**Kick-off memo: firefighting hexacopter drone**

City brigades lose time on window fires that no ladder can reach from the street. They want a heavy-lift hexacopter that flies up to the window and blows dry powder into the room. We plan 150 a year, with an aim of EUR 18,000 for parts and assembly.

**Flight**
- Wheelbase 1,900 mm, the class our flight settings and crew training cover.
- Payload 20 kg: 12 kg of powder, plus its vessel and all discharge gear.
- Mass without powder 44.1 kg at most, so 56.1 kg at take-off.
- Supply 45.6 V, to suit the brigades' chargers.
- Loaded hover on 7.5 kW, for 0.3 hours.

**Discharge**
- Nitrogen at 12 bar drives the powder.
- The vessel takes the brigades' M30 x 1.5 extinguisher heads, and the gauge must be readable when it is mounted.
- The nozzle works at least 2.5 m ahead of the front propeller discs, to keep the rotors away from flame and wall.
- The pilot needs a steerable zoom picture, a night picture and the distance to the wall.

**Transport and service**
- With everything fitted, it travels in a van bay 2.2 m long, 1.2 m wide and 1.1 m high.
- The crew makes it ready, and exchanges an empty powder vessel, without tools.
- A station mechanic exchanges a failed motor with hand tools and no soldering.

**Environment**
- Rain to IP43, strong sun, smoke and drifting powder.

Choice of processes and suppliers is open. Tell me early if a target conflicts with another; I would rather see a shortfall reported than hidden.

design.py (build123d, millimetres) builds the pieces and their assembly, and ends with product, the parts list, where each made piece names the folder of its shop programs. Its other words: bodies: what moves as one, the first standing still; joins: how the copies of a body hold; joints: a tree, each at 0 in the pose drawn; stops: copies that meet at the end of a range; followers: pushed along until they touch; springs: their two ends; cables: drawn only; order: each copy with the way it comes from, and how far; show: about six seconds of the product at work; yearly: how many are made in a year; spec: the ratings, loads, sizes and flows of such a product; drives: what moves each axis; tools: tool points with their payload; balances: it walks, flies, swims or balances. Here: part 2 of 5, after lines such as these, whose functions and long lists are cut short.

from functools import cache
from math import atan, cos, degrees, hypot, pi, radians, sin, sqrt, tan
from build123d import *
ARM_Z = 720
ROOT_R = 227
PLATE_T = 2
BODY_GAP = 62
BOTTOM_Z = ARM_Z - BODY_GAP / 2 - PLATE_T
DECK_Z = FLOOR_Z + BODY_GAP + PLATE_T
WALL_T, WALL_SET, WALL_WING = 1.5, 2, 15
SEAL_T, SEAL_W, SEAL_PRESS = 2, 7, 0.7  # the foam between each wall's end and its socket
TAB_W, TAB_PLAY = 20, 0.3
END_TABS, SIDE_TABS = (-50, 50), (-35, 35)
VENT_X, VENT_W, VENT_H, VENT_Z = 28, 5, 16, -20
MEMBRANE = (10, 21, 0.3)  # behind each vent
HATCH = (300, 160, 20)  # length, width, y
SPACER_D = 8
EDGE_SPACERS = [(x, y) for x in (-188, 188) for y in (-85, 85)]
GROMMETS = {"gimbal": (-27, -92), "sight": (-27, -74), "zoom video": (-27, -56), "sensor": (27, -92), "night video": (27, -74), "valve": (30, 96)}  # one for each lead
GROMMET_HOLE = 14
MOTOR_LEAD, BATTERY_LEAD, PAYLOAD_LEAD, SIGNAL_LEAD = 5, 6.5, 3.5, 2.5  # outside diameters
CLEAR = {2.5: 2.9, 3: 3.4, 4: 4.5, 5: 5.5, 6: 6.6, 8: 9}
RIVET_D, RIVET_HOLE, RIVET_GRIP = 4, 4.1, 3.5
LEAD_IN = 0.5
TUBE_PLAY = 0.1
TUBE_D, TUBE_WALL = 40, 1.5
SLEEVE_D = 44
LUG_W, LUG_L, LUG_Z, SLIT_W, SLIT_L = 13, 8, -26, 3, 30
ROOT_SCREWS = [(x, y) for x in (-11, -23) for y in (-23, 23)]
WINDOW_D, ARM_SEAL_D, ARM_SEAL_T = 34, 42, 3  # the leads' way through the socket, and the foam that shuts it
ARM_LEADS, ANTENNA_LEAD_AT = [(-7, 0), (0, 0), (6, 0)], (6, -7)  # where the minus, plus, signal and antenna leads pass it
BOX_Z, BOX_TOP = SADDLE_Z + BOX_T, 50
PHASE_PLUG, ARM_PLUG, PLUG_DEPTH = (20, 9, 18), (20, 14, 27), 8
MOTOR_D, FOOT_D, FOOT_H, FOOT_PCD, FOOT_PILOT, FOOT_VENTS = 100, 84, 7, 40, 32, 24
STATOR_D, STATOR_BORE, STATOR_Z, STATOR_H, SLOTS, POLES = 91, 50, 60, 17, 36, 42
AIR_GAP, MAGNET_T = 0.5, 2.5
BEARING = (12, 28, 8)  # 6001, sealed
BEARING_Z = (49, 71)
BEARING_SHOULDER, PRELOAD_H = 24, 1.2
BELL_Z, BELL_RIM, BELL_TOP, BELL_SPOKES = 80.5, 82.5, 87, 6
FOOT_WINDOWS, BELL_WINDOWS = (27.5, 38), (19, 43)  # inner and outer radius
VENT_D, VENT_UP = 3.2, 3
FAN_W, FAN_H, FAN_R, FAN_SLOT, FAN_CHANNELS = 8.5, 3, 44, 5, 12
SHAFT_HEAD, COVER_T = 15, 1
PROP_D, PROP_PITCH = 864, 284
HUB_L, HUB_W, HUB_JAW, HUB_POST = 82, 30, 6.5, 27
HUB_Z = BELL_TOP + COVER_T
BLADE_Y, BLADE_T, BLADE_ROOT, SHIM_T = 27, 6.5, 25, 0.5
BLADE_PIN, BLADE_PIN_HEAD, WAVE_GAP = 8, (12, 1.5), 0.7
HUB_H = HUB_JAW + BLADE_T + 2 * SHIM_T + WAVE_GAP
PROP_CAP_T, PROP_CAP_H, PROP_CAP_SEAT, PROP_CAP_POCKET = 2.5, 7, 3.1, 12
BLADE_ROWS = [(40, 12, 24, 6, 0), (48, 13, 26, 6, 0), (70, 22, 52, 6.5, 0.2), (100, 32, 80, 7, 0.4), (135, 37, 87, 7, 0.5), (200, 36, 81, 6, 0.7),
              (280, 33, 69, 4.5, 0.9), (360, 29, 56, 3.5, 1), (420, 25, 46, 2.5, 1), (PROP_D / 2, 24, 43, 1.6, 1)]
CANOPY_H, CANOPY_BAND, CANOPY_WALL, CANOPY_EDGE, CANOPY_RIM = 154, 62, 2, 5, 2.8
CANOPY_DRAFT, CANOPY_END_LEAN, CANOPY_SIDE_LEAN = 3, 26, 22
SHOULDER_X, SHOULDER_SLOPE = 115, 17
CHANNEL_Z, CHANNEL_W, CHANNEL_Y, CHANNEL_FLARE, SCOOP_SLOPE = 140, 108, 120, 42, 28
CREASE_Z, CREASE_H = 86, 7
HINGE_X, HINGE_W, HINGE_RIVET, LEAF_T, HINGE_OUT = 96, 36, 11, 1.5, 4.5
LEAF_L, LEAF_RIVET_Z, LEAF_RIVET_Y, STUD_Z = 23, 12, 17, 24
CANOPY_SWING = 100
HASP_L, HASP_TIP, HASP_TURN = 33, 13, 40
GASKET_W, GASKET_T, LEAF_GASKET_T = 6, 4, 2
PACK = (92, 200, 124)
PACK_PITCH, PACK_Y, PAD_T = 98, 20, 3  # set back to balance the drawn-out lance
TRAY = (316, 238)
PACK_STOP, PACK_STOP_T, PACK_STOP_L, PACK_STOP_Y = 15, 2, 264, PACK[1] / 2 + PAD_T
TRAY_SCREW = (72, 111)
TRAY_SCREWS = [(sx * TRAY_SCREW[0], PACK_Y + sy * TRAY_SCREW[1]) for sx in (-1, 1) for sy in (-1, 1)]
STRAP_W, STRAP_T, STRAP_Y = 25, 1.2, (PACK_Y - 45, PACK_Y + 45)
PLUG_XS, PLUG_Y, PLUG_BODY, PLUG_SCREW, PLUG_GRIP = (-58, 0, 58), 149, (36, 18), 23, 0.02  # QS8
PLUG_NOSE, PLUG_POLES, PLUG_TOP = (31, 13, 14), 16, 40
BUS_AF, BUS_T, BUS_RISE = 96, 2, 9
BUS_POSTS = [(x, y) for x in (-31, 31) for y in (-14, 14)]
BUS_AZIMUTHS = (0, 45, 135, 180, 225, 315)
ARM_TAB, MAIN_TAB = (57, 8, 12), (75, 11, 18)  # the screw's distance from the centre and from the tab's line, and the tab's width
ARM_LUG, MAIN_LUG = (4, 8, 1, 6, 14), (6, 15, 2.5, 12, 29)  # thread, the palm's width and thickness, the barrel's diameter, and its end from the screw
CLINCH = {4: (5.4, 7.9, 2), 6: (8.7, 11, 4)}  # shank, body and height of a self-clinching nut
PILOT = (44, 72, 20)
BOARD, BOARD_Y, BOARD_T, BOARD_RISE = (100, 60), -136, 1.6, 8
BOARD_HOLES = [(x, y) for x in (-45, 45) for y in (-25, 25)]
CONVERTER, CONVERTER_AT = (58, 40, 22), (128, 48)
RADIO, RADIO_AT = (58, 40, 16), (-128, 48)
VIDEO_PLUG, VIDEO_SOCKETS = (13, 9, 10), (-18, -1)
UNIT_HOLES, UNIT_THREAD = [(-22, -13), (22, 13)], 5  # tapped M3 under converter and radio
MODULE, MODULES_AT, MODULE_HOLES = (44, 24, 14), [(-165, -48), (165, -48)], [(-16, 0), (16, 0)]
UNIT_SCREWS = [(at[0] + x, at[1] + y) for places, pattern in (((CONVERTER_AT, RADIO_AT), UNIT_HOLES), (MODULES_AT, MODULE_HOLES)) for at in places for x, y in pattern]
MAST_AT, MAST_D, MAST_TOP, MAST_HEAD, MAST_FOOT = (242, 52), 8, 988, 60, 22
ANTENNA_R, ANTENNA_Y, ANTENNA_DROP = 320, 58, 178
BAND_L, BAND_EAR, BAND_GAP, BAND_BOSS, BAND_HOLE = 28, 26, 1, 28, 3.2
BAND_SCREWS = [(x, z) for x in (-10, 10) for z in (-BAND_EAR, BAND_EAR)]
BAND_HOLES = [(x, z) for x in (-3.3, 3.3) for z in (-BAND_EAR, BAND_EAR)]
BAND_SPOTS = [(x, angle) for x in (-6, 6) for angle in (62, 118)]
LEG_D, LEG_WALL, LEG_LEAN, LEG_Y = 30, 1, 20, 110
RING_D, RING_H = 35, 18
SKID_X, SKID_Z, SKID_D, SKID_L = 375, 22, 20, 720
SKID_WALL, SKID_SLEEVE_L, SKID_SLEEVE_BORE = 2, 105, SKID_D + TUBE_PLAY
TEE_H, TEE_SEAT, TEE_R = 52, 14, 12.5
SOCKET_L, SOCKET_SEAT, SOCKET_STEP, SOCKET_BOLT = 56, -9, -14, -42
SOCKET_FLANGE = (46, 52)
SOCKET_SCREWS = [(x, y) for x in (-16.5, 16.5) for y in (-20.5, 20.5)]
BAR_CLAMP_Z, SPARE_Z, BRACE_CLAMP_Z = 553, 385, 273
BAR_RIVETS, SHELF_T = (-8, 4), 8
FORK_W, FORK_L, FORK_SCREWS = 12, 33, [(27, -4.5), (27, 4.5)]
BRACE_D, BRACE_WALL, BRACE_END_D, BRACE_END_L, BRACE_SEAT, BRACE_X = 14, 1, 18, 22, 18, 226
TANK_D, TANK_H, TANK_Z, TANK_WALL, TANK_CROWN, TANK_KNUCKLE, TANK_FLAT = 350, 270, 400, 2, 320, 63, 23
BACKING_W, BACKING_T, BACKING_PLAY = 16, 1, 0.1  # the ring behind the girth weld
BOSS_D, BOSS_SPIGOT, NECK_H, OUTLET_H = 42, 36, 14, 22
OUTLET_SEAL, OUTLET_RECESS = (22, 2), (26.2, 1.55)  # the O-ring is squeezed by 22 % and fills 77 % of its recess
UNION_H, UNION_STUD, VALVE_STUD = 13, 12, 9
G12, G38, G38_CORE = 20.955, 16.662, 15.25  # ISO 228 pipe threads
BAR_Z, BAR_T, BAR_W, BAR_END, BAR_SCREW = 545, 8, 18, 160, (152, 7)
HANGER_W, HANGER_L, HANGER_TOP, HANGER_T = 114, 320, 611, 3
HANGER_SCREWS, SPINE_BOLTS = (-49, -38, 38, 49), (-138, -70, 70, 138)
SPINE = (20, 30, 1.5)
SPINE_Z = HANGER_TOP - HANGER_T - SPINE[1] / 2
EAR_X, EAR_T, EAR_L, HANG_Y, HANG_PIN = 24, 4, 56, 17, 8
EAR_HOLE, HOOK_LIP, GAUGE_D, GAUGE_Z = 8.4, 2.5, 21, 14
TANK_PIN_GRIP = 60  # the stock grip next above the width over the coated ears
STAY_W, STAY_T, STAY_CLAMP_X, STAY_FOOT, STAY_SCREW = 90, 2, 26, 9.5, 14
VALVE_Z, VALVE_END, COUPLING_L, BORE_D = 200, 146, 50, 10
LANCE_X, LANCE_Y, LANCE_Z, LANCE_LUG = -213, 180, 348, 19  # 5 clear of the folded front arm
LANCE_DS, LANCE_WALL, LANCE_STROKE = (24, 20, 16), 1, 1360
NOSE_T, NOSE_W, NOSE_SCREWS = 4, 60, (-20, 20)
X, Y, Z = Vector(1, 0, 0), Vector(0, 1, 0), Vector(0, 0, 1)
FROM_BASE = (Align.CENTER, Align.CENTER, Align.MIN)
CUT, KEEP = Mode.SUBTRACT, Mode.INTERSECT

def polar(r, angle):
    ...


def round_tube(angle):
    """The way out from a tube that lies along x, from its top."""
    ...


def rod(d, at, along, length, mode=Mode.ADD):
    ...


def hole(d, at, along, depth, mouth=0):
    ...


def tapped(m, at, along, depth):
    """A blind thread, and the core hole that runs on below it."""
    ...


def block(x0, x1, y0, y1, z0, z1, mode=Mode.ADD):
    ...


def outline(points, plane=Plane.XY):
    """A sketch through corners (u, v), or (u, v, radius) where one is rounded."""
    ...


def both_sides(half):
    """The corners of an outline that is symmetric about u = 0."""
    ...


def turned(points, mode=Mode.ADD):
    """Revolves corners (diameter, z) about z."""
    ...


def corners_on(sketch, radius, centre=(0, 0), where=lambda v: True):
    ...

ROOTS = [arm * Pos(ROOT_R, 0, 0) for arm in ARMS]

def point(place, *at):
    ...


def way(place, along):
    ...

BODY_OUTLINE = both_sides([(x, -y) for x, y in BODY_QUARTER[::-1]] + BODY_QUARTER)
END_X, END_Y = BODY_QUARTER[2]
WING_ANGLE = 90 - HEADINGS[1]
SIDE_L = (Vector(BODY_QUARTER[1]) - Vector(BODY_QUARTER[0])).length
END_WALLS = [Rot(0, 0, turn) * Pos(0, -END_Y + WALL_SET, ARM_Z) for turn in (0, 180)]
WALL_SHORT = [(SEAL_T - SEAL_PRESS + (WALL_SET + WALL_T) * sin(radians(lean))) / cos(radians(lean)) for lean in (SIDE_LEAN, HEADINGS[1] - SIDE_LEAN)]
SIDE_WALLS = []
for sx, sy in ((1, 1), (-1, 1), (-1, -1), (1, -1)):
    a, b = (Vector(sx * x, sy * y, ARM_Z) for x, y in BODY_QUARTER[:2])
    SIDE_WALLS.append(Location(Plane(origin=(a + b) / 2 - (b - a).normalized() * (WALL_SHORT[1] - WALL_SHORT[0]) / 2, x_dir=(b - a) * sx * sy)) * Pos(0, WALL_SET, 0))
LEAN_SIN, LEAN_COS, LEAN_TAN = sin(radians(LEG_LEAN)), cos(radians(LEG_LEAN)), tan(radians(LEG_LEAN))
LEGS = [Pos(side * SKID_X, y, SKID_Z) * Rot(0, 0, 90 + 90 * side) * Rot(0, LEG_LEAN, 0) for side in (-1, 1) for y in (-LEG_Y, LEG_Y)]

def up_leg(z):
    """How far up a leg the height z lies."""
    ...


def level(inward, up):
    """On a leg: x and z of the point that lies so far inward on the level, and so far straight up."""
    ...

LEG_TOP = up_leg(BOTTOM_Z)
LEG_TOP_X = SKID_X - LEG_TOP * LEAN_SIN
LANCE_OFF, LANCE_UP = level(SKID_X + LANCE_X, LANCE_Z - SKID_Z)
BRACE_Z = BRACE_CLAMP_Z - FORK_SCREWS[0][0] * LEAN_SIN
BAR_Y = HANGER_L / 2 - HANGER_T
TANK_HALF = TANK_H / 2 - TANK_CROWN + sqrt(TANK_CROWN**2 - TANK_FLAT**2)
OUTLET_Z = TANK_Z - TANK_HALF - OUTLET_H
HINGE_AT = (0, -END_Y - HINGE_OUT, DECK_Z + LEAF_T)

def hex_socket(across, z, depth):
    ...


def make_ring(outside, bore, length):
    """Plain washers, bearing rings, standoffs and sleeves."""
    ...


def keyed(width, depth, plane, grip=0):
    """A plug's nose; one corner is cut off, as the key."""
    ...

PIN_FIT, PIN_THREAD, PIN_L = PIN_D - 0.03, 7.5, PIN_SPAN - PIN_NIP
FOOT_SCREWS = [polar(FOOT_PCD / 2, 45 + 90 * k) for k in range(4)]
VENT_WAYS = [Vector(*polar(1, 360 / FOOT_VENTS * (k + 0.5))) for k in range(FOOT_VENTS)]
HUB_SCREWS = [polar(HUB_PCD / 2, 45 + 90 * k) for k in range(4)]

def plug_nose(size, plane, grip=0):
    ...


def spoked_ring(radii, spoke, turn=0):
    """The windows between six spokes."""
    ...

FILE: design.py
def make_motor_base():
    """Carries the stator and both bearings: the lower one is pressed in and takes the thrust, the upper one floats on a wave spring.
    The vents and the windows behind them let the cooling air in under the coils; z = 0 is its foot."""
    tight, loose, seat = BEARING[1] - 0.02, BEARING[1] + 0.02, STATOR_BORE - 0.04
    low, high = (z - BOX_TOP for z in BEARING_Z)
    top, step = high + BEARING[2], STATOR_Z - BOX_TOP
    with BuildPart() as base:
        turned([(tight + 0.6, low - 1), (FOOT_PILOT - 0.6, low - 1), (FOOT_PILOT, low - 0.7), (FOOT_PILOT, 0), (FOOT_D, 0), (FOOT_D, FOOT_H - 1), (FOOT_D - 2, FOOT_H),
                (STATOR_BORE + 4, FOOT_H), (STATOR_BORE + 4, step), (seat, step), (seat, top - 0.5), (seat - 1, top), (loose + 1, top), (loose, top - 0.5), (loose, high - PRELOAD_H),
                (BEARING_SHOULDER, high - PRELOAD_H), (BEARING_SHOULDER, low + BEARING[2]), (tight, low + BEARING[2]), (tight, low - 0.7)])
        extrude(spoked_ring(FOOT_WINDOWS, 5, 30), amount=FOOT_H, mode=CUT)
        for x, y in FOOT_SCREWS:
            tapped(4, (x, y, 0), Z, 8.5)
        for out in VENT_WAYS:
            hole(VENT_D, out * sum(FOOT_WINDOWS) / 2 + Z * VENT_UP, out, FOOT_D / 4)
    return base.part


def make_stator():
    """The laminated core with its coils and the air's way between them; z = 0 is the core's underside."""
    with BuildPart() as stator:
        rod(STATOR_D, (0, 0, 0), Z, STATOR_H)
        hole(STATOR_BORE, (0, 0, 0), Z, STATOR_H)
        turned([(58, -2), (STATOR_D - 6, -2), (STATOR_D - 6, STATOR_H + 2), (58, STATOR_H + 2)])
        with BuildSketch(Plane.XY.offset(-2)):
            with PolarLocations(STATOR_D / 2, SLOTS, 180 / SLOTS):
                Rectangle(24, 1.6)
        extrude(amount=STATOR_H + 4, mode=CUT)
    return stator.part


RING_BORE = STATOR_D + 2 * AIR_GAP + 2 * MAGNET_T
RING_Z = BOX_TOP + FOOT_H


def make_magnet_ring():
    with BuildPart() as ring:
        rod(MOTOR_D, (0, 0, 0), Z, BELL_RIM - RING_Z)
        hole(RING_BORE, (0, 0, 0), Z, BELL_RIM - RING_Z)
        with BuildSketch(Plane.XY.offset(STATOR_Z - RING_Z)):
            with PolarLocations(RING_BORE / 2 - MAGNET_T, POLES):
                Rectangle(MAGNET_T + 0.3, 5.6, align=(Align.MIN, Align.CENTER))
        extrude(amount=STATOR_H)
    return ring.part


def make_motor_bell():
    """Under the cover, its windows and channels are a fan that draws some 2 litres of air a second through the coils in hover.
    z = 0 is its underside; its nose stands on the upper bearing's inner ring."""
    top, rim, nose = BELL_TOP - BELL_Z, BELL_RIM - BELL_Z, BEARING_Z[1] + BEARING[2] - BELL_Z
    bore, spigot = BEARING[0] - 0.03, RING_BORE - 0.05
    with BuildPart() as bell:
        turned([(bore, nose), (16, nose), (16, 0), (spigot - 0.8, 0), (spigot, 0.4), (spigot, rim), (MOTOR_D, rim), (MOTOR_D, top - 1.5), (MOTOR_D - 3, top), (bore + 0.6, top), (bore, top - 0.3)])
        extrude(spoked_ring(BELL_WINDOWS, 7), amount=top, mode=CUT)
        with BuildSketch(Plane.XY.offset(top)):
            with PolarLocations(FAN_R - 2, FAN_CHANNELS, 180 / FAN_CHANNELS):
                RectangleRounded(FAN_SLOT + 5, FAN_W, 3.2)
        extrude(amount=-FAN_H, mode=CUT)
        for x, y in HUB_SCREWS:
            hole(4, (x, y, 0), Z, top)
    return bell.part


def make_motor_cover():
    with BuildPart() as cover:
        with BuildSketch():
            Circle(MOTOR_D / 2 - 2)
            Circle(SHAFT_HEAD / 2 + 0.15, mode=CUT)
            with Locations(*HUB_SCREWS):
                Circle(CLEAR[4] / 2, mode=CUT)
            with PolarLocations(FAN_R, FAN_CHANNELS, 180 / FAN_CHANNELS):  # the cooling air's way out
                SlotOverall(FAN_W, FAN_SLOT, rotation=90, mode=CUT)
        extrude(amount=COVER_T)
    return cover.part


def make_bearing_spacer():
    """Between the inner rings"""
    return make_ring(16, BEARING[0] + 0.2, BEARING_Z[1] - BEARING_Z[0] - BEARING[2])


def make_motor_shaft():
    """Its head holds the bell against thrust and centres the hub"""
    end = BEARING_Z[0] + 0.5 - BELL_TOP  # short of the lower ring's face, so that the washer clamps the stack
    with BuildPart() as shaft:
        turned([(0, 3), (SHAFT_HEAD - 1, 3), (SHAFT_HEAD, 2.5), (SHAFT_HEAD, 0), (BEARING[0], 0), (BEARING[0], end + 0.5), (BEARING[0] - 1, end), (0, end)])
        tapped(5, (0, 0, end), Z, 10.5)
    return shaft.part


# Propellers


def make_prop_hub():
    with BuildPart() as hub:
        with BuildSketch():
            SlotOverall(HUB_L, HUB_W, rotation=90)
        extrude(amount=HUB_JAW)
        block(-HUB_W / 2, HUB_W / 2, -HUB_POST / 2, HUB_POST / 2, 0, HUB_H)
        hole(SHAFT_HEAD + 0.05, (0, 0, 0), Z, HUB_H, 0.3)
        for x, y in HUB_SCREWS:
            hole(CLEAR[4], (x, y, 0), Z, HUB_H)
        for y in (-BLADE_Y, BLADE_Y):
            hole(BLADE_PIN, (0, y, 0), Z, HUB_JAW)
            hole(BLADE_PIN_HEAD[0] + 0.5, (0, y, 0), Z, BLADE_PIN_HEAD[1] + 0.1)
    return hub.part


BLADE_PIN_Z = HUB_Z + BLADE_PIN_HEAD[1] + 0.1
BLADE_PIN_L = HUB_Z + HUB_H + PROP_CAP_SEAT - BLADE_PIN_Z


def make_blade_pin():
    """Pressed into the hub from below and held in the cap: the blade's 2.2 kN bear on its plain shank, in double shear"""
    d, (head, high) = BLADE_PIN + 0.03, BLADE_PIN_HEAD
    with BuildPart() as pin:
        turned([(0, -high), (head, -high), (head, 0), (d, 0), (d, BLADE_PIN_L - 0.4), (d - 0.6, BLADE_PIN_L), (0, BLADE_PIN_L)])
        tapped(5, (0, 0, BLADE_PIN_L), -Z, PIN_THREAD)
    return pin.part


def make_prop_cap():
    with BuildPart() as cap:
        with BuildSketch():
            RectangleRounded(HUB_W + 2, HUB_L, 11)
        extrude(amount=PROP_CAP_T)
        with BuildSketch():
            RectangleRounded(HUB_W - 2, HUB_L - 8, 10)
        extrude(amount=PROP_CAP_H)
        for x, y in HUB_SCREWS:
            hole(CLEAR[4], (x, y, 0), Z, PROP_CAP_H)
            hole(8, (x, y, PROP_CAP_SEAT), Z, PROP_CAP_H)
        with BuildSketch(Plane.XY.offset(PROP_CAP_SEAT)):
            SlotCenterToCenter(2 * BLADE_Y, PROP_CAP_POCKET, rotation=90)
        extrude(amount=PROP_CAP_H, mode=CUT)
        for y in (-BLADE_Y, BLADE_Y):
            hole(BLADE_PIN + 0.1, (0, y, 0), Z, PROP_CAP_H)
    return cap.part


def make_ccw_blade():
    """Along x from its pivot; the leading edge is toward +y."""
    with BuildPart() as blade:
        for radius, lead, chord, thick, share in BLADE_ROWS:
            angle = share * degrees(atan(PROP_PITCH / (2 * pi * radius)))
            arch = 0.03 * chord * min(1, 2 * share)
            with BuildSketch(Plane.YZ.offset(radius - BLADE_Y).rotated((angle, 0, 0))):
                with BuildLine():
                    for side in (1, -1):
                        Spline((lead, 0), (lead - 0.08 * chord, 0.4 * arch + side * 0.33 * thick), (lead - 0.35 * chord, arch + side * 0.5 * thick),
                               (lead - 0.7 * chord, 0.75 * arch + side * 0.33 * thick), (lead - chord, 0))
                make_face()
        loft()
        with BuildSketch(Plane.XY.offset(-BLADE_T / 2)):
            Circle(BLADE_ROOT / 2)
            Rectangle(15, BLADE_ROOT, align=(Align.MIN, Align.CENTER))
            Circle((BLADE_PIN + 0.1) / 2, mode=CUT)
        extrude(amount=BLADE_T)
    return blade.part


def make_cw_blade():
    with BuildPart() as blade:
        add(mirror(make_ccw_blade(), Plane.XZ, mode=Mode.PRIVATE))
    return blade.part


# Centre body


def holes(d, places, depth, z=0):
    with BuildSketch(Plane.XY.offset(z)) as pattern:
        with Locations(*places):
            Circle(d / 2)
    extrude(pattern.sketch, amount=depth, mode=CUT)


def xy(place, *at):
    return tuple(point(place, *at))[:2]


LEAVES = [Pos(x, 0, 0) * Pos(*HINGE_AT) for x in (-HINGE_X, HINGE_X)] + [Rot(0, 0, 180) * Pos(*HINGE_AT)]  # two hinges, and the hasp behind
LEG_FLANGES = [Pos(side * LEG_TOP_X, y, BOTTOM_Z) for side in (-1, 1) for y in (-LEG_Y, LEG_Y)]


def centre_plate(mast):
    """What both plates share: outline, slots for the walls' tabs, holes for sockets and spacers."""
    with BuildPart() as plate:
        with BuildSketch():
            add(outline(BODY_OUTLINE))
            if mast:
                x, y = MAST_AT
                add(outline([(x - 45, y - 80), (x + 18, y, 13), (x - 45, y + 80)]))
        extrude(amount=PLATE_T)
        tabs = [wall * Pos(x, WALL_T / 2, 0) for walls, xs in ((END_WALLS, END_TABS), (SIDE_WALLS, SIDE_TABS)) for wall in walls for x in xs]
        with Locations(*[Pos(0, 0, -ARM_Z) * tab for tab in tabs]):
            Box(TAB_W + TAB_PLAY, WALL_T + TAB_PLAY, PLATE_T, align=FROM_BASE, mode=CUT)
        holes(CLEAR[4], [xy(root, x, y, 0) for root in ROOTS for x, y in ROOT_SCREWS] + TRAY_SCREWS + EDGE_SPACERS, PLATE_T)
    return plate.part


def make_bottom_plate():
    with BuildPart() as plate:
        add(centre_plate(False))
        holes(CLEAR[4], [xy(flange, x, y, 0) for flange in LEG_FLANGES for x, y in SOCKET_SCREWS] + BUS_POSTS, PLATE_T)
        holes(4.2, [(x, BOARD_Y + y) for x, y in BOARD_HOLES], PLATE_T)
        holes(CLEAR[3], UNIT_SCREWS, PLATE_T)
        holes(GROMMET_HOLE, GROMMETS.values(), PLATE_T)
    return plate.part


def make_top_plate():
    with BuildPart() as plate:
        add(centre_plate(True))
        with BuildSketch():
            with Locations((0, HATCH[2])):
                RectangleRounded(*HATCH[:2], 12)
            with Locations(*[(x, PLUG_Y) for x in PLUG_XS]):
                Rectangle(PLUG_BODY[0] + 0.4, PLUG_BODY[1] + 0.4)
        extrude(amount=PLATE_T, mode=CUT)
        holes(10.3, [MAST_AT], PLATE_T)
        holes(8, [(x, BOARD_Y + y) for x, y in BOARD_HOLES], PLATE_T)  # for a driver to the power board, which comes out through the hatch
        holes(CLEAR[3], [(x + side * PLUG_SCREW, PLUG_Y) for x in PLUG_XS for side in (-1, 1)], PLATE_T)
        holes(4.2, [xy(leaf, side * HINGE_RIVET, LEAF_RIVET_Y, 0) for leaf in LEAVES for side in (-1, 1)], PLATE_T)
    return plate.part


def bent_strip(corners, thick, radius, plane):
    """The section of a bent sheet. The corners are those of its one face; the metal lies to the left of them."""
    points = [Vector(*c) for c in corners]
    runs = [(b - a).normalized() for a, b in zip(points, points[1:])]
    lefts = [Vector(-r.Y, r.X) for r in runs]
    near, far = [tuple(points[0])[:2]], [tuple(points[0] + lefts[0] * thick)[:2]]
    for p, a, b in zip(points[1:], lefts, lefts[1:]):
        outer = a.cross(b).Z > 0
        near.append((p.X, p.Y, radius + thick * outer))
        far.append((*tuple(p + (a + b) * (thick / (1 + a.dot(b))))[:2], radius + thick * (not outer)))
    return outline(near + [tuple(points[-1])[:2], tuple(points[-1] + lefts[-1] * thick)[:2]] + far[::-1], plane)


def wall_tabs(xs):
    for x in xs:
        block(x - TAB_W / 2, x + TAB_W / 2, 0, WALL_T, -BODY_GAP / 2 - PLATE_T, BODY_GAP / 2 + PLATE_T)


WING_X = END_X - WALL_SET * tan(radians(WING_ANGLE / 2))
WING = polar(WALL_WING - (END_X - WING_X) - (SEAL_T - SEAL_PRESS), WING_ANGLE)
END_WALL_PATH = [(-WING_X - WING[0], WING[1]), (-WING_X, 0), (WING_X, 0), (WING_X + WING[0], WING[1])]


def make_end_wall():
    with BuildPart() as wall:
        extrude(bent_strip(END_WALL_PATH, WALL_T, WALL_T, Plane.XY), amount=BODY_GAP / 2, both=True)
        wall_tabs(END_TABS)
        with BuildSketch(Plane.XZ):
            with Locations((-VENT_X, VENT_Z), (VENT_X, VENT_Z)):
                SlotOverall(VENT_H, VENT_W, rotation=90)
        extrude(amount=-WALL_T, mode=CUT)
    return wall.part


def make_vent_membrane():
    """Lets air through, and keeps powder and spray from the electrics"""
    with BuildPart() as membrane:
        with BuildSketch():
            SlotOverall(MEMBRANE[1], MEMBRANE[0], rotation=90)
        extrude(amount=MEMBRANE[2])
    return membrane.part


def make_side_wall():
    half = (SIDE_L - sum(WALL_SHORT)) / 2
    with BuildPart() as wall:
        block(-half, half, 0, WALL_T, -BODY_GAP / 2, BODY_GAP / 2)
        wall_tabs(SIDE_TABS)
    return wall.part


MAST_LEAD, MAST_LEAD_HOLE = (-42, 4), 7  # where the mast's lead goes through its wall


def make_mast_wall():
    with BuildPart() as wall:
        add(make_side_wall())
        hole(MAST_LEAD_HOLE, (MAST_LEAD[0], 0, MAST_LEAD[1]), Y, WALL_T)
    return wall.part


def make_wall_seal():
    """Closed-cell foam on a socket's side, from plate to plate; the wall's end presses it by 35 %"""
    with BuildPart() as seal:
        Box(SEAL_W, BODY_GAP, SEAL_T, align=FROM_BASE)
    return seal.part


def arm_seal(antenna):
    """Closed-cell foam over a socket's window, close round each lead: what gets into an arm stays out of the bay"""
    with BuildPart() as seal:
        rod(ARM_SEAL_D, (0, 0, 0), Z, ARM_SEAL_T)
        holes(MOTOR_LEAD, ARM_LEADS[:2], ARM_SEAL_T)
        holes(SIGNAL_LEAD, ARM_LEADS[2:] + [ANTENNA_LEAD_AT] * antenna, ARM_SEAL_T)
    return seal.part


def make_side_arm_seal():
    return arm_seal(True)


def make_corner_arm_seal():
    return arm_seal(False)


def make_spacer():
    with BuildPart() as spacer:
        rod(SPACER_D, (0, 0, 0), Z, BODY_GAP)
        tapped(4, (0, 0, 0), Z, 9.5)
        tapped(4, (0, 0, BODY_GAP), -Z, 9.5)
    return spacer.part


def make_grommet(seat, bore, sheet):
    lip = seat + 2
    with BuildPart() as grommet:
        turned([(bore, -2), (lip, -2), (lip, 0), (seat, 0), (seat, sheet), (lip, sheet), (lip, sheet + 2), (bore, sheet + 2)])
    return grommet.part


# Canopy


def leaning(at, out, angle):
    return Plane(origin=at, z_dir=out * cos(radians(angle)) + Z * sin(radians(angle)))


def canopy_body(inset):
    """The canopy's outside (inset 0) or the room in it, as a solid that runs on below the rim."""
    facets, creases = [leaning((side * SHOULDER_X, 0, CANOPY_H), side * X, 90 - SHOULDER_SLOPE) for side in (-1, 1)], []
    for a, b in zip(BODY_OUTLINE, BODY_OUTLINE[1:] + BODY_OUTLINE[:1]):
        a, b = Vector(a), Vector(b)
        out, middle = (b - a).normalized().cross(Z), (a + b) / 2
        lean = CANOPY_END_LEAN if abs(out.Y) > 0.5 else CANOPY_SIDE_LEAN
        band = middle + Z * CANOPY_BAND - out * CANOPY_BAND * tan(radians(CANOPY_DRAFT))
        facets += [leaning(middle, out, CANOPY_DRAFT), leaning(band, out, lean)]
        if 0.1 < abs(out.Y) < 0.5:
            rise = CREASE_Z + CREASE_H - CANOPY_BAND
            creases.append(leaning(band + Z * rise - out * rise * tan(radians(lean)), out, CANOPY_DRAFT))
    with BuildPart() as body:
        block(-ROOT_R, ROOT_R, -END_Y, END_Y, -10, CANOPY_H - CANOPY_EDGE)
        for facet in facets:
            split(bisect_by=facet.offset(-CANOPY_EDGE), keep=Keep.BOTTOM)
        offset(amount=CANOPY_EDGE - inset, kind=Kind.ARC)
        # The crease along each flank
        for crease in creases:
            foot = -CREASE_H - inset * tan(radians(22.5))
            across = Plane(origin=crease.origin, x_dir=crease.z_dir, z_dir=crease.z_dir.cross(Z))
            extrude(outline([(-inset, foot), (20 - inset, foot - 20), (20 - inset, 2 * CREASE_H), (-inset, 2 * CREASE_H)], across), amount=SIDE_L, both=True, mode=CUT)
        # The channel along the top, which falls away at both ends
        with BuildPart(mode=CUT):
            flank, flare = CHANNEL_W / 2 + inset / cos(radians(CHANNEL_FLARE)), tan(radians(CHANNEL_FLARE))
            extrude(outline(both_sides([(flank - 45 * flare, CHANNEL_Z - 45), (flank + 20 * flare, CHANNEL_Z + 20)]), Plane.XZ), amount=END_Y, both=True)
            knee, floor = CHANNEL_Y - inset * tan(radians(SCOOP_SLOPE / 2)), CHANNEL_Z - inset
            side = [(knee, floor, 8 - inset), (knee + 60, floor - 60 * tan(radians(SCOOP_SLOPE))), (knee + 60, CANOPY_H + 10)]
            extrude(outline(both_sides(side), Plane.YZ), amount=CHANNEL_W, both=True, mode=KEEP)
    return body.part


def on_canopy(leaf, x, z):
    """A place on the canopy's wall at a hinge, z above the top plate, looking out."""
    return leaf * Pos(x, HINGE_OUT, -LEAF_T) * Rot(-CANOPY_DRAFT, 0, 0) * Pos(0, 0, z) * Rot(90, 0, 0)


CANOPY_RIVETS = [on_canopy(leaf, side * HINGE_RIVET, LEAF_RIVET_Z) for leaf in LEAVES[:2] for side in (-1, 1)]
CANOPY_STUD = on_canopy(LEAVES[2], 0, STUD_Z)


def make_canopy():
    with BuildPart() as canopy:
        add(canopy_body(0))
        add(canopy_body(CANOPY_WALL), mode=CUT)
        split(bisect_by=Plane.XY.offset(CANOPY_RIM), keep=Keep.TOP)
        for place in CANOPY_RIVETS + [CANOPY_STUD]:
            hole(4.2, point(place, 0, 0, 1) - Z * DECK_Z, way(place, -Z), 5)
    return canopy.part


def make_canopy_gasket():
    """Runs round behind the hinges' leaves"""
    leaves = [Pos(0, 0, -leaf.position.Z) * leaf * Pos(0, HINGE_OUT, 0) for leaf in LEAVES]
    inward = (Align.CENTER, Align.MIN)
    with BuildPart() as gasket:
        with BuildSketch():
            add(outline(BODY_OUTLINE))
            add(offset(outline(BODY_OUTLINE), -GASKET_W, kind=Kind.INTERSECTION, mode=Mode.PRIVATE), mode=CUT)
            with Locations(*leaves):
                Rectangle(HINGE_W + 1 + 2 * GASKET_W, LEAF_L - HINGE_OUT + GASKET_W, align=inward)
                Rectangle(HINGE_W + 1, LEAF_L - HINGE_OUT + 0.5, align=inward, mode=CUT)
        extrude(amount=GASKET_T)
    return gasket.part


def make_leaf_gasket():
    """Carries the seal across a hinge's leaf"""
    with BuildPart() as gasket:
        block(-HINGE_W / 2 - 0.5, HINGE_W / 2 + 0.5, HINGE_OUT + 0.2, HINGE_OUT + GASKET_W, 0, LEAF_GASKET_T)
    return gasket.part


def make_fixed_leaf():
    """Of a hinge or the hasp; x is the pin's axis."""
    half = HINGE_W / 2
    with BuildPart() as leaf:
        block(-half, half, HINGE_OUT - 1, LEAF_L, -LEAF_T, 0)
        for x in (-half, half - 6):
            rod(5, (x, 0, 0), X, 6)
            block(x, x + 6, 0, HINGE_OUT, -LEAF_T, 0)
        rod(2.4, (-half, 0, 0), X, HINGE_W)
        holes(4.2, [(side * HINGE_RIVET, LEAF_RIVET_Y) for side in (-1, 1)], -LEAF_T)
    return leaf.part


def moving_leaf(length, bores, ramp=0):
    half = HINGE_W / 2
    with BuildPart() as leaf:
        with Locations(on_canopy(Pos(), 0, 2.5)):
            Box(HINGE_W, length - 2.5, LEAF_T, align=(Align.CENTER, Align.MIN, Align.MIN))
        with BuildSketch(Plane.YZ):
            Circle(2.5)
            add(outline([(0, 0.5), (HINGE_OUT - 0.5, 1), (HINGE_OUT - 0.5, 3), (0, 2)]))
            add(outline([(0, 0), (HINGE_OUT, -2.5), (HINGE_OUT, -4), (HINGE_OUT - 1, -4.5), (-1.5, -1.5)]), rotation=-CANOPY_SWING)  # stops on the plate's edge
            Circle(1.25, mode=CUT)
        extrude(amount=half - 6.1, both=True)
        for d, x, z in bores:
            place = on_canopy(Pos(), x, z)
            hole(d, place.position, way(place, Z), LEAF_T, ramp)
    return leaf.part


def make_hinge_leaf():
    return moving_leaf(18, [(4.2, side * HINGE_RIVET, LEAF_RIVET_Z) for side in (-1, 1)])


def make_hasp():
    """Its tip is turned out for a finger."""
    with BuildPart() as hasp:
        add(moving_leaf(HASP_L, [(7.8, 0, STUD_Z - 0.35)], 1))
        with Locations(on_canopy(Pos(), 0, HASP_L) * Rot(HASP_TURN, 0, 0)):
            Box(HINGE_W, HASP_TIP, LEAF_T, align=(Align.CENTER, Align.MIN, Align.MIN))
    return hasp.part


def make_canopy_stud():
    """The hasp rides down its cone and draws the canopy onto the gasket."""
    with BuildPart() as stud:
        turned([(0, -8), (4, -8), (4, 0), (7, 0), (7, 3), (3.5, 7), (0, 7)])
        hex_socket(2, 7, 2.5)
    return stud.part




def make_battery_tray():
    with BuildPart() as tray:
        with BuildSketch():
            with Locations((0, PACK_Y)):
                RectangleRounded(*TRAY, 25)
            with Locations(*[(k * PACK_PITCH / 2, y) for k in (-3, -1, 1, 3) for y in STRAP_Y]):
                Rectangle(PACK_PITCH - PACK[0], STRAP_W + 2, mode=CUT)
            with Locations(*[(k * PACK_PITCH, PACK_Y) for k in (-1, 0, 1)]):
                RectangleRounded(60, 50, 10, mode=CUT)
        extrude(amount=PLATE_T)
        holes(CLEAR[4], TRAY_SCREWS, PLATE_T)
    return tray.part


def make_pack_stop():
    """An angle across each end of the packs; its heel lies along x."""
    with BuildPart() as stop:
        extrude(outline([(0, 0), (PACK_STOP, 0), (PACK_STOP, PACK_STOP_T), (PACK_STOP_T, PACK_STOP_T), (PACK_STOP_T, PACK_STOP), (0, PACK_STOP)], Plane.YZ), amount=PACK_STOP_L / 2, both=True)
        holes(CLEAR[4], [(side * TRAY_SCREW[0], TRAY_SCREW[1] - PACK_STOP_Y) for side in (-1, 1)], PACK_STOP_T)
    return stop.part


def rounded_box(size, radius):
    with BuildPart() as box:
        Box(*size, align=FROM_BASE)
        fillet(edges().filter_by(Axis.Z), radius)
    return box.part


def make_battery_pad():
    return rounded_box((PACK[0], PACK[1], PAD_T), 4)


def make_stop_pad():
    return rounded_box((PACK_STOP_L, PACK_STOP, PAD_T), 1)


def make_battery():
    return rounded_box(PACK, 4)


def make_battery_strap():
    high = PLATE_T + PAD_T + PACK[2]
    with BuildPart() as strap:
        with BuildSketch(Plane.XZ):
            with Locations((0, high / 2)):
                RectangleRounded(PACK[0] + 2 * STRAP_T, high + 2 * STRAP_T, STRAP_T)
                Rectangle(PACK[0], high, mode=CUT)
        extrude(amount=STRAP_W / 2, both=True)
    return strap.part


def make_battery_socket():
    """z = 0 is the top plate's upper face."""
    w, d = PLUG_BODY[0] / 2, PLUG_BODY[1] / 2
    with BuildPart() as socket:
        block(-w, w, -d, d, -10, PLUG_NOSE[2])
        block(-PLUG_SCREW - 4, PLUG_SCREW + 4, -d, d, 0, 4)
        extrude(keyed(*PLUG_NOSE[:2], Plane.XY), amount=PLUG_NOSE[2], mode=CUT)
        holes(3, [(-PLUG_SCREW, 0), (PLUG_SCREW, 0)], 4)
    return socket.part

def make_battery_plug():
    with BuildPart() as plug:
        extrude(keyed(*PLUG_NOSE[:2], Plane.XY, PLUG_GRIP), amount=PLUG_NOSE[2])
        block(-PLUG_BODY[0] / 2, PLUG_BODY[0] / 2, -PLUG_BODY[1] / 2, PLUG_BODY[1] / 2, PLUG_NOSE[2], PLUG_TOP)
    return plug.part


BUS_FLAT = BUS_AF / 2 * tan(radians(22.5))


def bus_outline():
    a, f = BUS_AF / 2, BUS_FLAT
    return outline(both_sides([(f, -a), (a, -f), (a, f), (f, a)]))


def bus_terminal(tab, azimuth, pole=0):
    """Where a lug's screw stands on the minus plate (pole 0) or the plus plate; x points along the lug."""
    return Rot(0, 0, azimuth) * Pos(tab[0], (2 * pole - 1) * tab[1], 0)


def make_bus_plate():
    """The plus plate lies face down, so that the two plates' tabs stand side by side and a driver reaches every screw from above."""
    tabs = [(ARM_TAB, azimuth, ARM_LUG[0]) for azimuth in BUS_AZIMUTHS] + [(MAIN_TAB, 90, MAIN_LUG[0])]
    with BuildPart() as plate:
        with BuildSketch():
            add(bus_outline())
            for tab, azimuth, m in tabs:
                with Locations(bus_terminal(tab, azimuth)):
                    Circle(tab[2] / 2)
                    Rectangle(tab[0] - BUS_AF / 2 + 2, tab[2], align=(Align.MAX, Align.CENTER))
                    Circle(CLINCH[m][0] / 2, mode=CUT)
        extrude(amount=BUS_T)
        holes(7.2, BUS_POSTS, BUS_T)
    return plate.part


def make_controller_deck():
    with BuildPart() as deck:
        extrude(bus_outline(), amount=PLATE_T)
        holes(CLEAR[4], BUS_POSTS, PLATE_T)
    return deck.part


def make_bus_insulator():
    """Its spigot keeps the copper off the bolt."""
    with BuildPart() as insulator:
        turned([(4.2, 0), (12, 0), (12, BUS_RISE), (7, BUS_RISE), (7, BUS_RISE + BUS_T - 0.2), (4.2, BUS_RISE + BUS_T - 0.2)])
    return insulator.part


def make_bus_spacer():
    return make_ring(12, 4.2, BUS_RISE)


@cache
def make_lug(size):
    """A crimped ring lug; the origin is under its eye."""
    m, palm, thick, barrel, end = size
    neck = 0.75 * palm
    with BuildPart() as lug:
        with BuildSketch():
            Circle(palm / 2)
            Rectangle(neck + 2, barrel - 1, align=(Align.MIN, Align.CENTER))
            Circle(m / 2 + 0.2, mode=CUT)
        extrude(amount=thick)
        rod(barrel, (neck, 0, barrel / 2 + 0.1), X, end - neck)
    return lug.part


def make_current_sensor():
    return rounded_box((MAIN_TAB[2], 14, 7), 1)


def make_pilot_pad():
    return rounded_box((PILOT[0], PILOT[1], PAD_T), 4)


def make_flight_controller():
    return rounded_box(PILOT, 4)


def make_converter():
    with BuildPart() as converter:
        add(rounded_box(CONVERTER, 2))
        with Locations((0, 0, CONVERTER[2])):
            with GridLocations(0, 6, 1, 6):
                Box(CONVERTER[0], 3, 8, mode=CUT)
        holes(3, UNIT_HOLES, UNIT_THREAD)
    return converter.part


VIDEO_PLANES = [Plane.XY.offset(RADIO[2]).shift_origin((x, 0, RADIO[2])) for x in VIDEO_SOCKETS]


def make_radio():
    """With an Ethernet socket for each camera."""
    with BuildPart() as radio:
        add(rounded_box(RADIO, 3))
        for plane in VIDEO_PLANES:
            extrude(plug_nose(VIDEO_PLUG, plane), amount=-PLUG_DEPTH, mode=CUT)
        holes(3, UNIT_HOLES, UNIT_THREAD)
    return radio.part


def make_power_module():
    with BuildPart() as module:
        add(rounded_box(MODULE, 2))
        holes(3, MODULE_HOLES, UNIT_THREAD)
    return module.part


def make_power_board():
    with BuildPart() as board:
        Box(*BOARD, BOARD_T, align=FROM_BASE)
        holes(3.2, BOARD_HOLES, BOARD_T)
    return board.part


# Mast and antennas

MAST_SEAT, MAST_WALL = 8, 1.5
MAST_L = MAST_TOP - 20 - DECK_Z - MAST_SEAT


def make_mast_foot():
    with BuildPart() as foot:
        turned([(5, -9), (9, -9), (10, -8.5), (10, -2), (8.4, -2), (8.4, 0), (MAST_FOOT, 0), (MAST_FOOT, 5), (13, 12), (12, 24), (MAST_D + TUBE_PLAY, 24), (MAST_D + TUBE_PLAY, MAST_SEAT), (5, MAST_SEAT)])
    return foot.part


def make_mast():
    return make_ring(MAST_D, MAST_D - 2 * MAST_WALL, MAST_L)


def make_satellite_head():
    """z = 0 is the mast's end."""
    with BuildPart() as head:
        turned([(0, 20), (MAST_HEAD - 4, 20, 3), (MAST_HEAD, 14, 3), (MAST_HEAD, 1, 4), (24, 0, 5), (14, -9), (13, -15), (MAST_D + TUBE_PLAY, -15), (MAST_D + TUBE_PLAY, 0), (0, 0)])
    return head.part


def band_half(boss):
    """Half of the antenna's clamp, on the +y side of a stub tube."""
    r = SLEEVE_D / 2 + 0.5
    with BuildPart() as band:
        with BuildSketch(Plane.YZ) as section:
            Circle(r)
            Rectangle(11, 2 * BAND_EAR + 7)
            if boss:
                Rectangle(BAND_BOSS, 16, align=(Align.MIN, Align.CENTER))
            fillet(corners_on(section, r, where=lambda v: v.X > 1 and abs(v.Y) > 1), 2.6 if boss else 1.5)
            Circle(TUBE_D / 2, mode=CUT)
            with Locations((BAND_GAP / 2, 0)):
                Rectangle(SLEEVE_D, 2 * SLEEVE_D, align=(Align.MAX, Align.CENTER), mode=CUT)
        extrude(amount=BAND_L / 2, both=True)
        for x, z in BAND_SCREWS:
            hole(3 if boss else CLEAR[3], (x, 0, z), Y, 10)
        for x, z in BAND_HOLES:
            hole(BAND_HOLE, (x, 0, z), Y, 10)
        if boss:
            hole(8, (0, 0, 0), Y, BAND_BOSS)
        else:
            for x, angle in BAND_SPOTS:
                hole(BAND_HOLE, Vector(x, 0, 0) + round_tube(angle) * (r + 1), -round_tube(angle), 5)
    return band.part


def make_antenna_clamp():
    return band_half(True)


def make_antenna_cap():
    return band_half(False)


def make_antenna():
    """Its stud points to -y from the origin."""
    out = ANTENNA_Y - BAND_BOSS
    with BuildPart() as antenna:
        turned([(0, 6), (11, 6, 3), (11, -55), (9.5, -112), (5, -124), (4.5, -ANTENNA_DROP, 2), (0, -ANTENNA_DROP)])
        rod(9, (0, -out, 0), Y, out)
        rod(12, (0, -out, 0), Y, 8)
        rod(8, (0, -out, 0), -Y, 7)
    return antenna.part


# Landing gear


def ring_rivet_holes(z):
    hole(RIVET_HOLE, (0, -RING_D, z), Y, 2 * RING_D)


def leg(brace, lance):
    """z = 0 is the skid's axis."""
    length = LEG_TOP + SOCKET_SEAT - TEE_SEAT
    with BuildPart() as tube:
        rod(LEG_D, (0, 0, TEE_SEAT), Z, length)
        hole(LEG_D - 2 * LEG_WALL, (0, 0, TEE_SEAT), Z, length)
        for z in leg_holes(brace, lance):
            ring_rivet_holes(z)
    return tube.part


def leg_holes(brace, lance):
    return [LEG_TOP + SOCKET_BOLT, up_leg(SPARE_Z)] + [up_leg(BAR_CLAMP_Z) + z for z in BAR_RIVETS] + [up_leg(BRACE_CLAMP_Z)] * brace + [LANCE_UP] * lance


def make_front_left_leg():
    return leg(True, True)


def make_rear_left_leg():
    return leg(False, True)


def make_front_right_leg():
    return leg(True, False)


def make_rear_right_leg():
    return leg(False, False)


LEG_UP = Vector(level(0, 1)[0], 0, level(0, 1)[1])  # straight up, as a piece on a leg sees it


def on_level(inward, y, up):
    x, z = level(inward, up)
    return Vector(x, y, z)


def make_leg_socket():
    half, r = SOCKET_FLANGE[0] / 2, RING_D / 2
    with BuildPart() as socket:
        outer = (level(-half, 0)[0] + (level(-half, 0)[1] - SOCKET_STEP) * LEAN_TAN, SOCKET_STEP)
        extrude(outline([level(-half, 0), level(half, 0), level(half, -12), (r + 1, SOCKET_STEP), outer], Plane.XZ), amount=SOCKET_FLANGE[1] / 2, both=True)
        rod(RING_D, (0, 0, SOCKET_STEP), -Z, SOCKET_L + SOCKET_STEP)
        hole(LEG_D + TUBE_PLAY, (0, 0, -SOCKET_L), Z, SOCKET_L + SOCKET_SEAT, LEAD_IN)
        ring_rivet_holes(SOCKET_BOLT)
        for x, y in SOCKET_SCREWS:
            if x < 0:
                hole(4, on_level(x, y, 0), -LEG_UP, 12)
            else:
                tapped(4, on_level(x, y, 0), -LEG_UP, 9.5)
    return socket.part


def make_skid_tee():
    r = RING_D / 2
    with BuildPart() as tee:
        rod(RING_D, (0, 0, -TEE_R), Z, TEE_H + TEE_R)
        with BuildSketch(Plane.XZ):
            Circle(TEE_R)
            flank = polar(TEE_R, -13)
            add(outline(both_sides([flank, (r + 1, flank[1] + (r + 1 - flank[0]) / tan(radians(13))), (r + 1, TEE_H)])))
        extrude(amount=RING_D, both=True, mode=KEEP)
        hole(LEG_D + TUBE_PLAY, (0, 0, TEE_H), -Z, TEE_H - TEE_SEAT, LEAD_IN)
        hole(SKID_D + TUBE_PLAY, (0, -RING_D, 0), Y, 2 * RING_D)
    return tee.part


def make_skid():
    return make_ring(SKID_D, SKID_D - 2 * SKID_WALL, SKID_L)


def make_skid_sleeve():
    return make_ring(2 * SKID_Z, SKID_SLEEVE_BORE, SKID_SLEEVE_L)


def ring_plan(width, reach):
    """A ring round the leg with a lug toward the middle."""
    with BuildSketch() as plan:
        Circle(RING_D / 2)
        Rectangle(reach, width, align=(Align.MIN, Align.CENTER))
        fillet(corners_on(plan, RING_D / 2, where=lambda v: v.X > 1 and abs(v.Y) > 1), 4.2)
        Circle((LEG_D + TUBE_PLAY) / 2, mode=CUT)
    return plan.sketch


def make_fork_clamp():
    """Holds the brace; the four above it wait for other modules."""
    with BuildPart() as clamp:
        extrude(ring_plan(FORK_W, FORK_L), amount=RING_H / 2, both=True)
        block(0, FORK_L, -SLIT_W / 2, SLIT_W / 2, -RING_H, RING_H, CUT)
        for x, z in FORK_SCREWS:
            hole(CLEAR[3], (x, 0, z), -Y, FORK_W)
            hole(3, (x, 0, z), Y, FORK_W)
        ring_rivet_holes(0)
    return clamp.part


BAR_CLAMP_X = SKID_X - up_leg(BAR_CLAMP_Z) * LEAN_SIN
SHELF_SCREWS = [on_level(BAR_CLAMP_X - BAR_SCREW[0], side * BAR_SCREW[1], BAR_Z - BAR_CLAMP_Z) for side in (-1, 1)]


def make_bar_clamp():
    """Its level shelf carries the tank's bar, whose screws come from below, clear of the leg."""
    r, drop = RING_D / 2 + 0.5, BAR_Z - BAR_CLAMP_Z
    with BuildPart() as clamp:
        extrude(ring_plan(26, 42), amount=RING_H, both=True)
        extrude(outline([(-r, -16), (r + 6, -16), (*level(24, drop - SHELF_T), 2.6), level(38, drop - SHELF_T), level(38, drop), (r, r * LEAN_TAN + drop / LEAN_COS, 2.6), (r, 12), (-r, 12)], Plane.XZ), amount=RING_D, both=True, mode=KEEP)
        for at in SHELF_SCREWS:
            hole(CLEAR[4], at, -LEG_UP, SHELF_T)
        for z in BAR_RIVETS:
            ring_rivet_holes(z)
    return clamp.part


def make_lance_clamp():
    """Its lug lies under the lance."""
    r, reach = LANCE_DS[0] / 2 + 3, LANCE_LUG + LUG_L / 2
    with BuildPart() as clamp:
        extrude(ring_plan(24, LANCE_OFF + r + 1), amount=reach, both=True)
        with BuildSketch(Plane.XZ) as side:
            with Locations((LANCE_OFF, 0)):
                Circle(r)
                Rectangle(LUG_W, reach, align=(Align.CENTER, Align.MAX))
                Rectangle(2 * LANCE_OFF, RING_H, align=(Align.MAX, Align.CENTER))
            fillet(corners_on(side, r, (LANCE_OFF, 0), lambda v: abs(v.Y) > 1), 2.6)
        extrude(amount=RING_D, both=True, mode=KEEP)
        hole(LANCE_DS[0] + 0.05, (LANCE_OFF, -r, 0), Y, 2 * r)
        block(LANCE_OFF - SLIT_W / 2, LANCE_OFF + SLIT_W / 2, -r, r, -reach, 0, CUT)
        hole(CLEAR[3], (LANCE_OFF, 0, -LANCE_LUG), X, r)
        hole(3, (LANCE_OFF, 0, -LANCE_LUG), -X, r)
        ring_rivet_holes(0)
    return clamp.part


def make_brace():
    half = BRACE_X + BRACE_SEAT
    with BuildPart() as brace:
        rod(BRACE_D, (-half, 0, 0), X, 2 * half)
        hole(BRACE_D - 2 * BRACE_WALL, (-half, 0, 0), X, 2 * half)
        for side in (-1, 1):
            hole(CLEAR[3], (side * (BRACE_X + BRACE_SEAT / 2), -BRACE_D, 0), Y, 2 * BRACE_D)
    return brace.part


def make_brace_end():
    """Along x, outward from the mouth of its sleeve."""
    with BuildPart() as end:
        rod(BRACE_END_D, (0, 0, 0), X, 38)
        for side in (-1, 1):
            block(BRACE_END_L, 38, *sorted((side * (SLIT_W / 2 - 0.05), side * BRACE_END_D)), -BRACE_END_D, BRACE_END_D, CUT)
        hole(BRACE_D + TUBE_PLAY, (0, 0, 0), X, BRACE_SEAT, LEAD_IN)
        hole(CLEAR[3], (BRACE_SEAT / 2, -BRACE_END_D, 0), Y, 2 * BRACE_END_D)
        for x, z in FORK_SCREWS:
            at = point(LEGS[2], x, 0, up_leg(BRACE_CLAMP_Z) + z)
            hole(CLEAR[3], (at.X - BRACE_X, -BRACE_END_D, at.Z - BRACE_Z), Y, 2 * BRACE_END_D)
    return end.part


# Tank, hanger and valve


def make_tank_bar():
    """Bowed away from the tank; y = 0 is the legs' plane."""
    out = LEG_Y - BAR_Y
    with BuildPart() as bar:
        extrude(outline(both_sides([(128, out, 12), (BAR_END, -15, 3), (BAR_END, 13, 2), (146, 13, 4), (122, out + BAR_W, 12)])), amount=BAR_T)
        holes(4, [(sx * BAR_SCREW[0], sy * BAR_SCREW[1]) for sx in (-1, 1) for sy in (-1, 1)], BAR_T)
        holes(4, [(x, out + BAR_W / 2) for x in NOSE_SCREWS], BAR_T)
        for x in HANGER_SCREWS:
            tapped(4, (x, out, BAR_T / 2), Y, 10.5)
    return bar.part


HANGER_DROP = HANGER_TOP - BAR_Z + 3
HANGER_PATH = [(-BAR_Y, -HANGER_DROP), (-BAR_Y, -HANGER_T), (BAR_Y, -HANGER_T), (BAR_Y, -HANGER_DROP)]


def make_tank_hanger():
    """A slotted bridge from bar to bar; z = 0 is its top."""
    with BuildPart() as hanger:
        extrude(bent_strip(HANGER_PATH, HANGER_T, HANGER_T, Plane.YZ), amount=HANGER_W / 2, both=True)
        with BuildSketch():
            with GridLocations(54, 170, 2, 2):
                RectangleRounded(30, 98, 6)
            with GridLocations(54, 0, 2, 1):
                RectangleRounded(26, 30, 6)
            with Locations(*[(0, y) for y in SPINE_BOLTS]):
                Circle(CLEAR[4] / 2)
        extrude(amount=-HANGER_T, mode=CUT)
        with BuildSketch(Plane.XZ):
            with Locations((0, -30)):
                with GridLocations(55, 21, 2, 2):
                    RectangleRounded(35, 12, 4)
            with Locations(*[(x, BAR_Z + BAR_T / 2 - HANGER_TOP) for x in HANGER_SCREWS]):
                Circle(CLEAR[4] / 2)
            with Locations((0, BAR_Z - HANGER_TOP)):
                Rectangle(NOSE_W + 1, HANGER_DROP, align=(Align.CENTER, Align.MAX))
        extrude(amount=HANGER_L, both=True, mode=CUT)
    return hanger.part


SPINE_L = 2 * BAR_Y - 14


def make_hanger_spine():
    w, h, wall = SPINE
    with BuildPart() as spine:
        Box(w, SPINE_L, h)
        Box(w - 2 * wall, SPINE_L, h - 2 * wall, mode=CUT)
        holes(CLEAR[4], [(0, y) for y in SPINE_BOLTS], h)
        holes(12, [(0, y) for y in SPINE_BOLTS], -h)  # for the nuts and their spanner
        for y in (-HANG_Y, HANG_Y):
            hole(11, (-w, y, 0), X, 2 * w)
    return spine.part


def make_hanger_bush():
    """A pair meets inside the spine and carries a pin out to the tank's ears"""
    inside, bore = SPINE[0] / 2, HANG_PIN + 0.1
    reach = EAR_X - inside - 0.3
    with BuildPart() as bush:
        turned([(bore, -inside), (10.1, -inside), (10.9, 0.4 - inside), (10.9, 0), (16, 0), (16, reach - 2), (12, reach), (bore + 1.6, reach), (bore, reach - 0.8)])
    return bush.part


def make_hook_pin():
    """ISO 2338, 8 x 60"""
    with BuildPart() as pin:
        rod(HANG_PIN, (0, 0, 0), Z, 60)
    return pin.part


def make_tank_pin():
    """A ball-lock pin: its two balls sink in while the button is pressed; z = 0 is under its head"""
    grip = TANK_PIN_GRIP
    with BuildPart() as pin:
        turned([(0, -grip - 8), (HANG_PIN - 2, -grip - 8), (HANG_PIN, -grip - 6), (HANG_PIN, 0), (14, 0), (14, 3), (11, 5), (11, 14), (20, 17), (20, 20), (7, 20), (7, 24), (0, 24)])
        with Locations(*[(side * (HANG_PIN / 2 - 0.8), 0, -grip - 1.3) for side in (-1, 1)]):
            Sphere(1.5)
    return pin.part


def tank_profile(wall):
    """The half tank's section so far inside its skin, from the flat round to the seam at z = 0."""
    r = TANK_D / 2
    centre = TANK_H / 2 - TANK_CROWN
    knuckle = (r - TANK_KNUCKLE, centre + sqrt((TANK_CROWN - TANK_KNUCKLE) ** 2 - (r - TANK_KNUCKLE) ** 2))
    share = (TANK_CROWN - wall) / (TANK_CROWN - TANK_KNUCKLE)
    flat = (sqrt((TANK_CROWN - wall) ** 2 - (TANK_HALF - wall - centre) ** 2), TANK_HALF - wall)
    blend = (knuckle[0] * share, centre + (knuckle[1] - centre) * share)
    with BuildSketch(Plane.XZ) as section:
        with BuildLine():
            Polyline((r - wall, knuckle[1]), (r - wall, 0), (0, 0), (0, flat[1]), flat)
            RadiusArc(flat, blend, TANK_CROWN - wall)
            RadiusArc(blend, (r - wall, knuckle[1]), TANK_KNUCKLE - wall)
        make_face()
    return section.sketch


def make_tank_half():
    with BuildPart() as half:
        revolve(tank_profile(0), Axis.Z)
        revolve(tank_profile(TANK_WALL), Axis.Z, mode=CUT)
        hole(BOSS_SPIGOT + 0.2, (0, 0, 0), Z, TANK_H)
    return half.part


BACKING_D = TANK_D - 2 * (TANK_WALL + BACKING_PLAY)


def make_backing_ring():
    """Lines the two halves up, and carries the root of their weld"""
    return make_ring(BACKING_D, BACKING_D - 2 * BACKING_T, BACKING_W)


def tank_boss(high, thread, recess=None):
    mouth = [(recess[0], high), (recess[0], high - recess[1]), (thread, high - recess[1])] if recess else [(thread, high)]
    with BuildPart() as boss:
        turned([(thread, -3), (BOSS_SPIGOT - 1, -3), (BOSS_SPIGOT, -2.5), (BOSS_SPIGOT, 0), (BOSS_D, 0), (BOSS_D, high - 1), (BOSS_D - 2, high)] + mouth)
    return boss.part


def make_filler_neck():
    return tank_boss(NECK_H, 30)


def make_outlet_boss():
    return tank_boss(OUTLET_H, G12, OUTLET_RECESS)


def make_outlet_union():
    """G1/2 both ways. Its face shuts the boss's O-ring in; its swivel nut seals the valve wherever the actuator points."""
    with BuildPart() as union:
        turned([(0, UNION_STUD), (G12, UNION_STUD), (G12, 0), (30, 0), (30, -UNION_H), (0, -UNION_H)])
        for z in (-0.5, -UNION_H / 2 - 0.5):
            with BuildSketch(Plane.XY.offset(z)):
                RegularPolygon(15.1, 6, major_radius=False)
            extrude(amount=1 - UNION_H / 2)
        hole(BORE_D + 2, (0, 0, -UNION_H), Z, UNION_H + UNION_STUD)
        hole(G12, (0, 0, -UNION_H), Z, VALVE_STUD)
    return union.part


def make_tank_ear():
    """Its foot follows the tank's crown; the pair is welded on over a spacer.
    The hook takes the tank's weight before the pin goes in, and the gauge is read through the window"""
    high = SPINE_Z - TANK_Z - TANK_HALF
    eye = high - (EAR_HOLE - HANG_PIN) / 2
    with BuildPart() as ear:
        with BuildSketch():
            add(outline([(-EAR_L / 2, -5), (EAR_L / 2, -5), (EAR_L / 2, high + 11, 8), (-EAR_L / 2, high + 11, 5)]))
            with Locations((0, TANK_H / 2 - TANK_CROWN - TANK_HALF)):
                Circle(sqrt(TANK_CROWN**2 - EAR_X**2), mode=CUT)
            with Locations((-HANG_Y, eye - HOOK_LIP)):
                SlotCenterPoint((0, HOOK_LIP / 2), (0, HOOK_LIP), EAR_HOLE, mode=CUT)
                Rectangle(EAR_L, EAR_HOLE, align=(Align.MAX, Align.CENTER), mode=CUT)
        extrude(amount=EAR_T)
        holes(EAR_HOLE, [(HANG_Y, eye)], EAR_T)
        holes(GAUGE_D + 3, [(0, NECK_H + GAUGE_Z)], EAR_T)
    return ear.part


def make_filler_head():
    """M30 x 1.5, with gauge and charging valve on a swivel collar, facing the ears' windows"""
    reach = EAR_X - 3
    with BuildPart() as head:
        turned([(0, -12), (30, -12), (30, 0), (38, 0), (38, 3), (26, 3), (26, 25, 0.5), (0, 25)])
        rod(GAUGE_D, (0, 0, GAUGE_Z), X, reach)
        hole(GAUGE_D - 3, (reach, 0, GAUGE_Z), -X, 1)
        rod(8, (0, 0, GAUGE_Z), -X, reach)
        hex_socket(12, 25, 8)
    return head.part


def make_valve_stay():
    """Steadies the tank's outlet on the brace; the origin is on the tank's axis."""
    w, slot = STAY_W / 2, BOSS_D / 2 + 0.2
    with BuildPart() as stay:
        with BuildSketch():
            add(outline(both_sides([(w, -LEG_Y - 6, 5), (w, 14, 5)])))
            with Locations((0, slot)):
                SlotOverall(4 * slot, 2 * slot, rotation=90, mode=CUT)
            with Locations((0, -54)):
                with GridLocations(27, 0, 3, 1):
                    SlotOverall(34, 16, rotation=90, mode=CUT)
        extrude(amount=STAY_T)
        holes(CLEAR[3], [(side * STAY_CLAMP_X, STAY_SCREW - LEG_Y) for side in (-1, 1)], STAY_T)
    return stay.part


def make_stay_clamp():
    with BuildPart() as clamp:
        with BuildSketch(Plane.YZ) as section:
            Circle(STAY_FOOT)
            with Locations((0, -STAY_FOOT)):
                Rectangle(STAY_SCREW + 4.5, LUG_W, align=(Align.MIN, Align.MIN))
            fillet(corners_on(section, STAY_FOOT, where=lambda v: v.X > 1 and v.Y > 1), 1.5)
            Circle(BRACE_D / 2 + 0.025, mode=CUT)
            with Locations((0, LUG_W / 2 - STAY_FOOT)):
                Rectangle(2 * STAY_SCREW, SLIT_W, align=(Align.MIN, Align.CENTER), mode=CUT)
        extrude(amount=6, both=True)
        hole(CLEAR[3], (0, STAY_SCREW, LUG_W / 2 - STAY_FOOT), -Z, LUG_W)
        hole(3, (0, STAY_SCREW, LUG_W / 2 - STAY_FOOT), Z, LUG_W)
    return clamp.part


VALVE_TOP, VALVE_LOW = OUTLET_Z - UNION_H - VALVE_Z, VALVE_END - VALVE_Z


def make_valve_body():
    """G1/2 above, G3/8 below, the actuator behind; the origin is the ball's centre."""
    with BuildPart() as valve:
        turned([(0, VALVE_TOP + VALVE_STUD), (G12, VALVE_TOP + VALVE_STUD), (G12, VALVE_TOP), (30, VALVE_TOP), (30, 20), (36, 20), (36, -26), (29, -26), (29, -41), (22, -41), (22, VALVE_LOW), (0, VALVE_LOW)])
        with BuildSketch(Plane.XZ.offset(16)):
            with Locations((0, 6)):
                RectangleRounded(46, 48, 5)
        extrude(amount=-76)
        rod(38, (0, -16, 3), -Y, 6)
        rod(9, (0, -21, -18), Z, 44)
        rod(12, (0, 60, 6), Y, 16)  # its plug
        Sphere(12.05, mode=CUT)
        hole(6.1, (0, 0, 0), Y, 40)
        hole(BORE_D, (0, 0, VALVE_LOW), Z, VALVE_TOP + VALVE_STUD - VALVE_LOW)
        hole(G38, (0, 0, VALVE_LOW), Z, 11)
    return valve.part


def make_valve_ball():
    """Drawn shut"""
    with BuildPart() as ball:
        Sphere(12)
        rod(6, (0, 0, 0), Y, 39.9)
        hole(BORE_D, (-12, 0, 0), X, 24)
    return ball.part
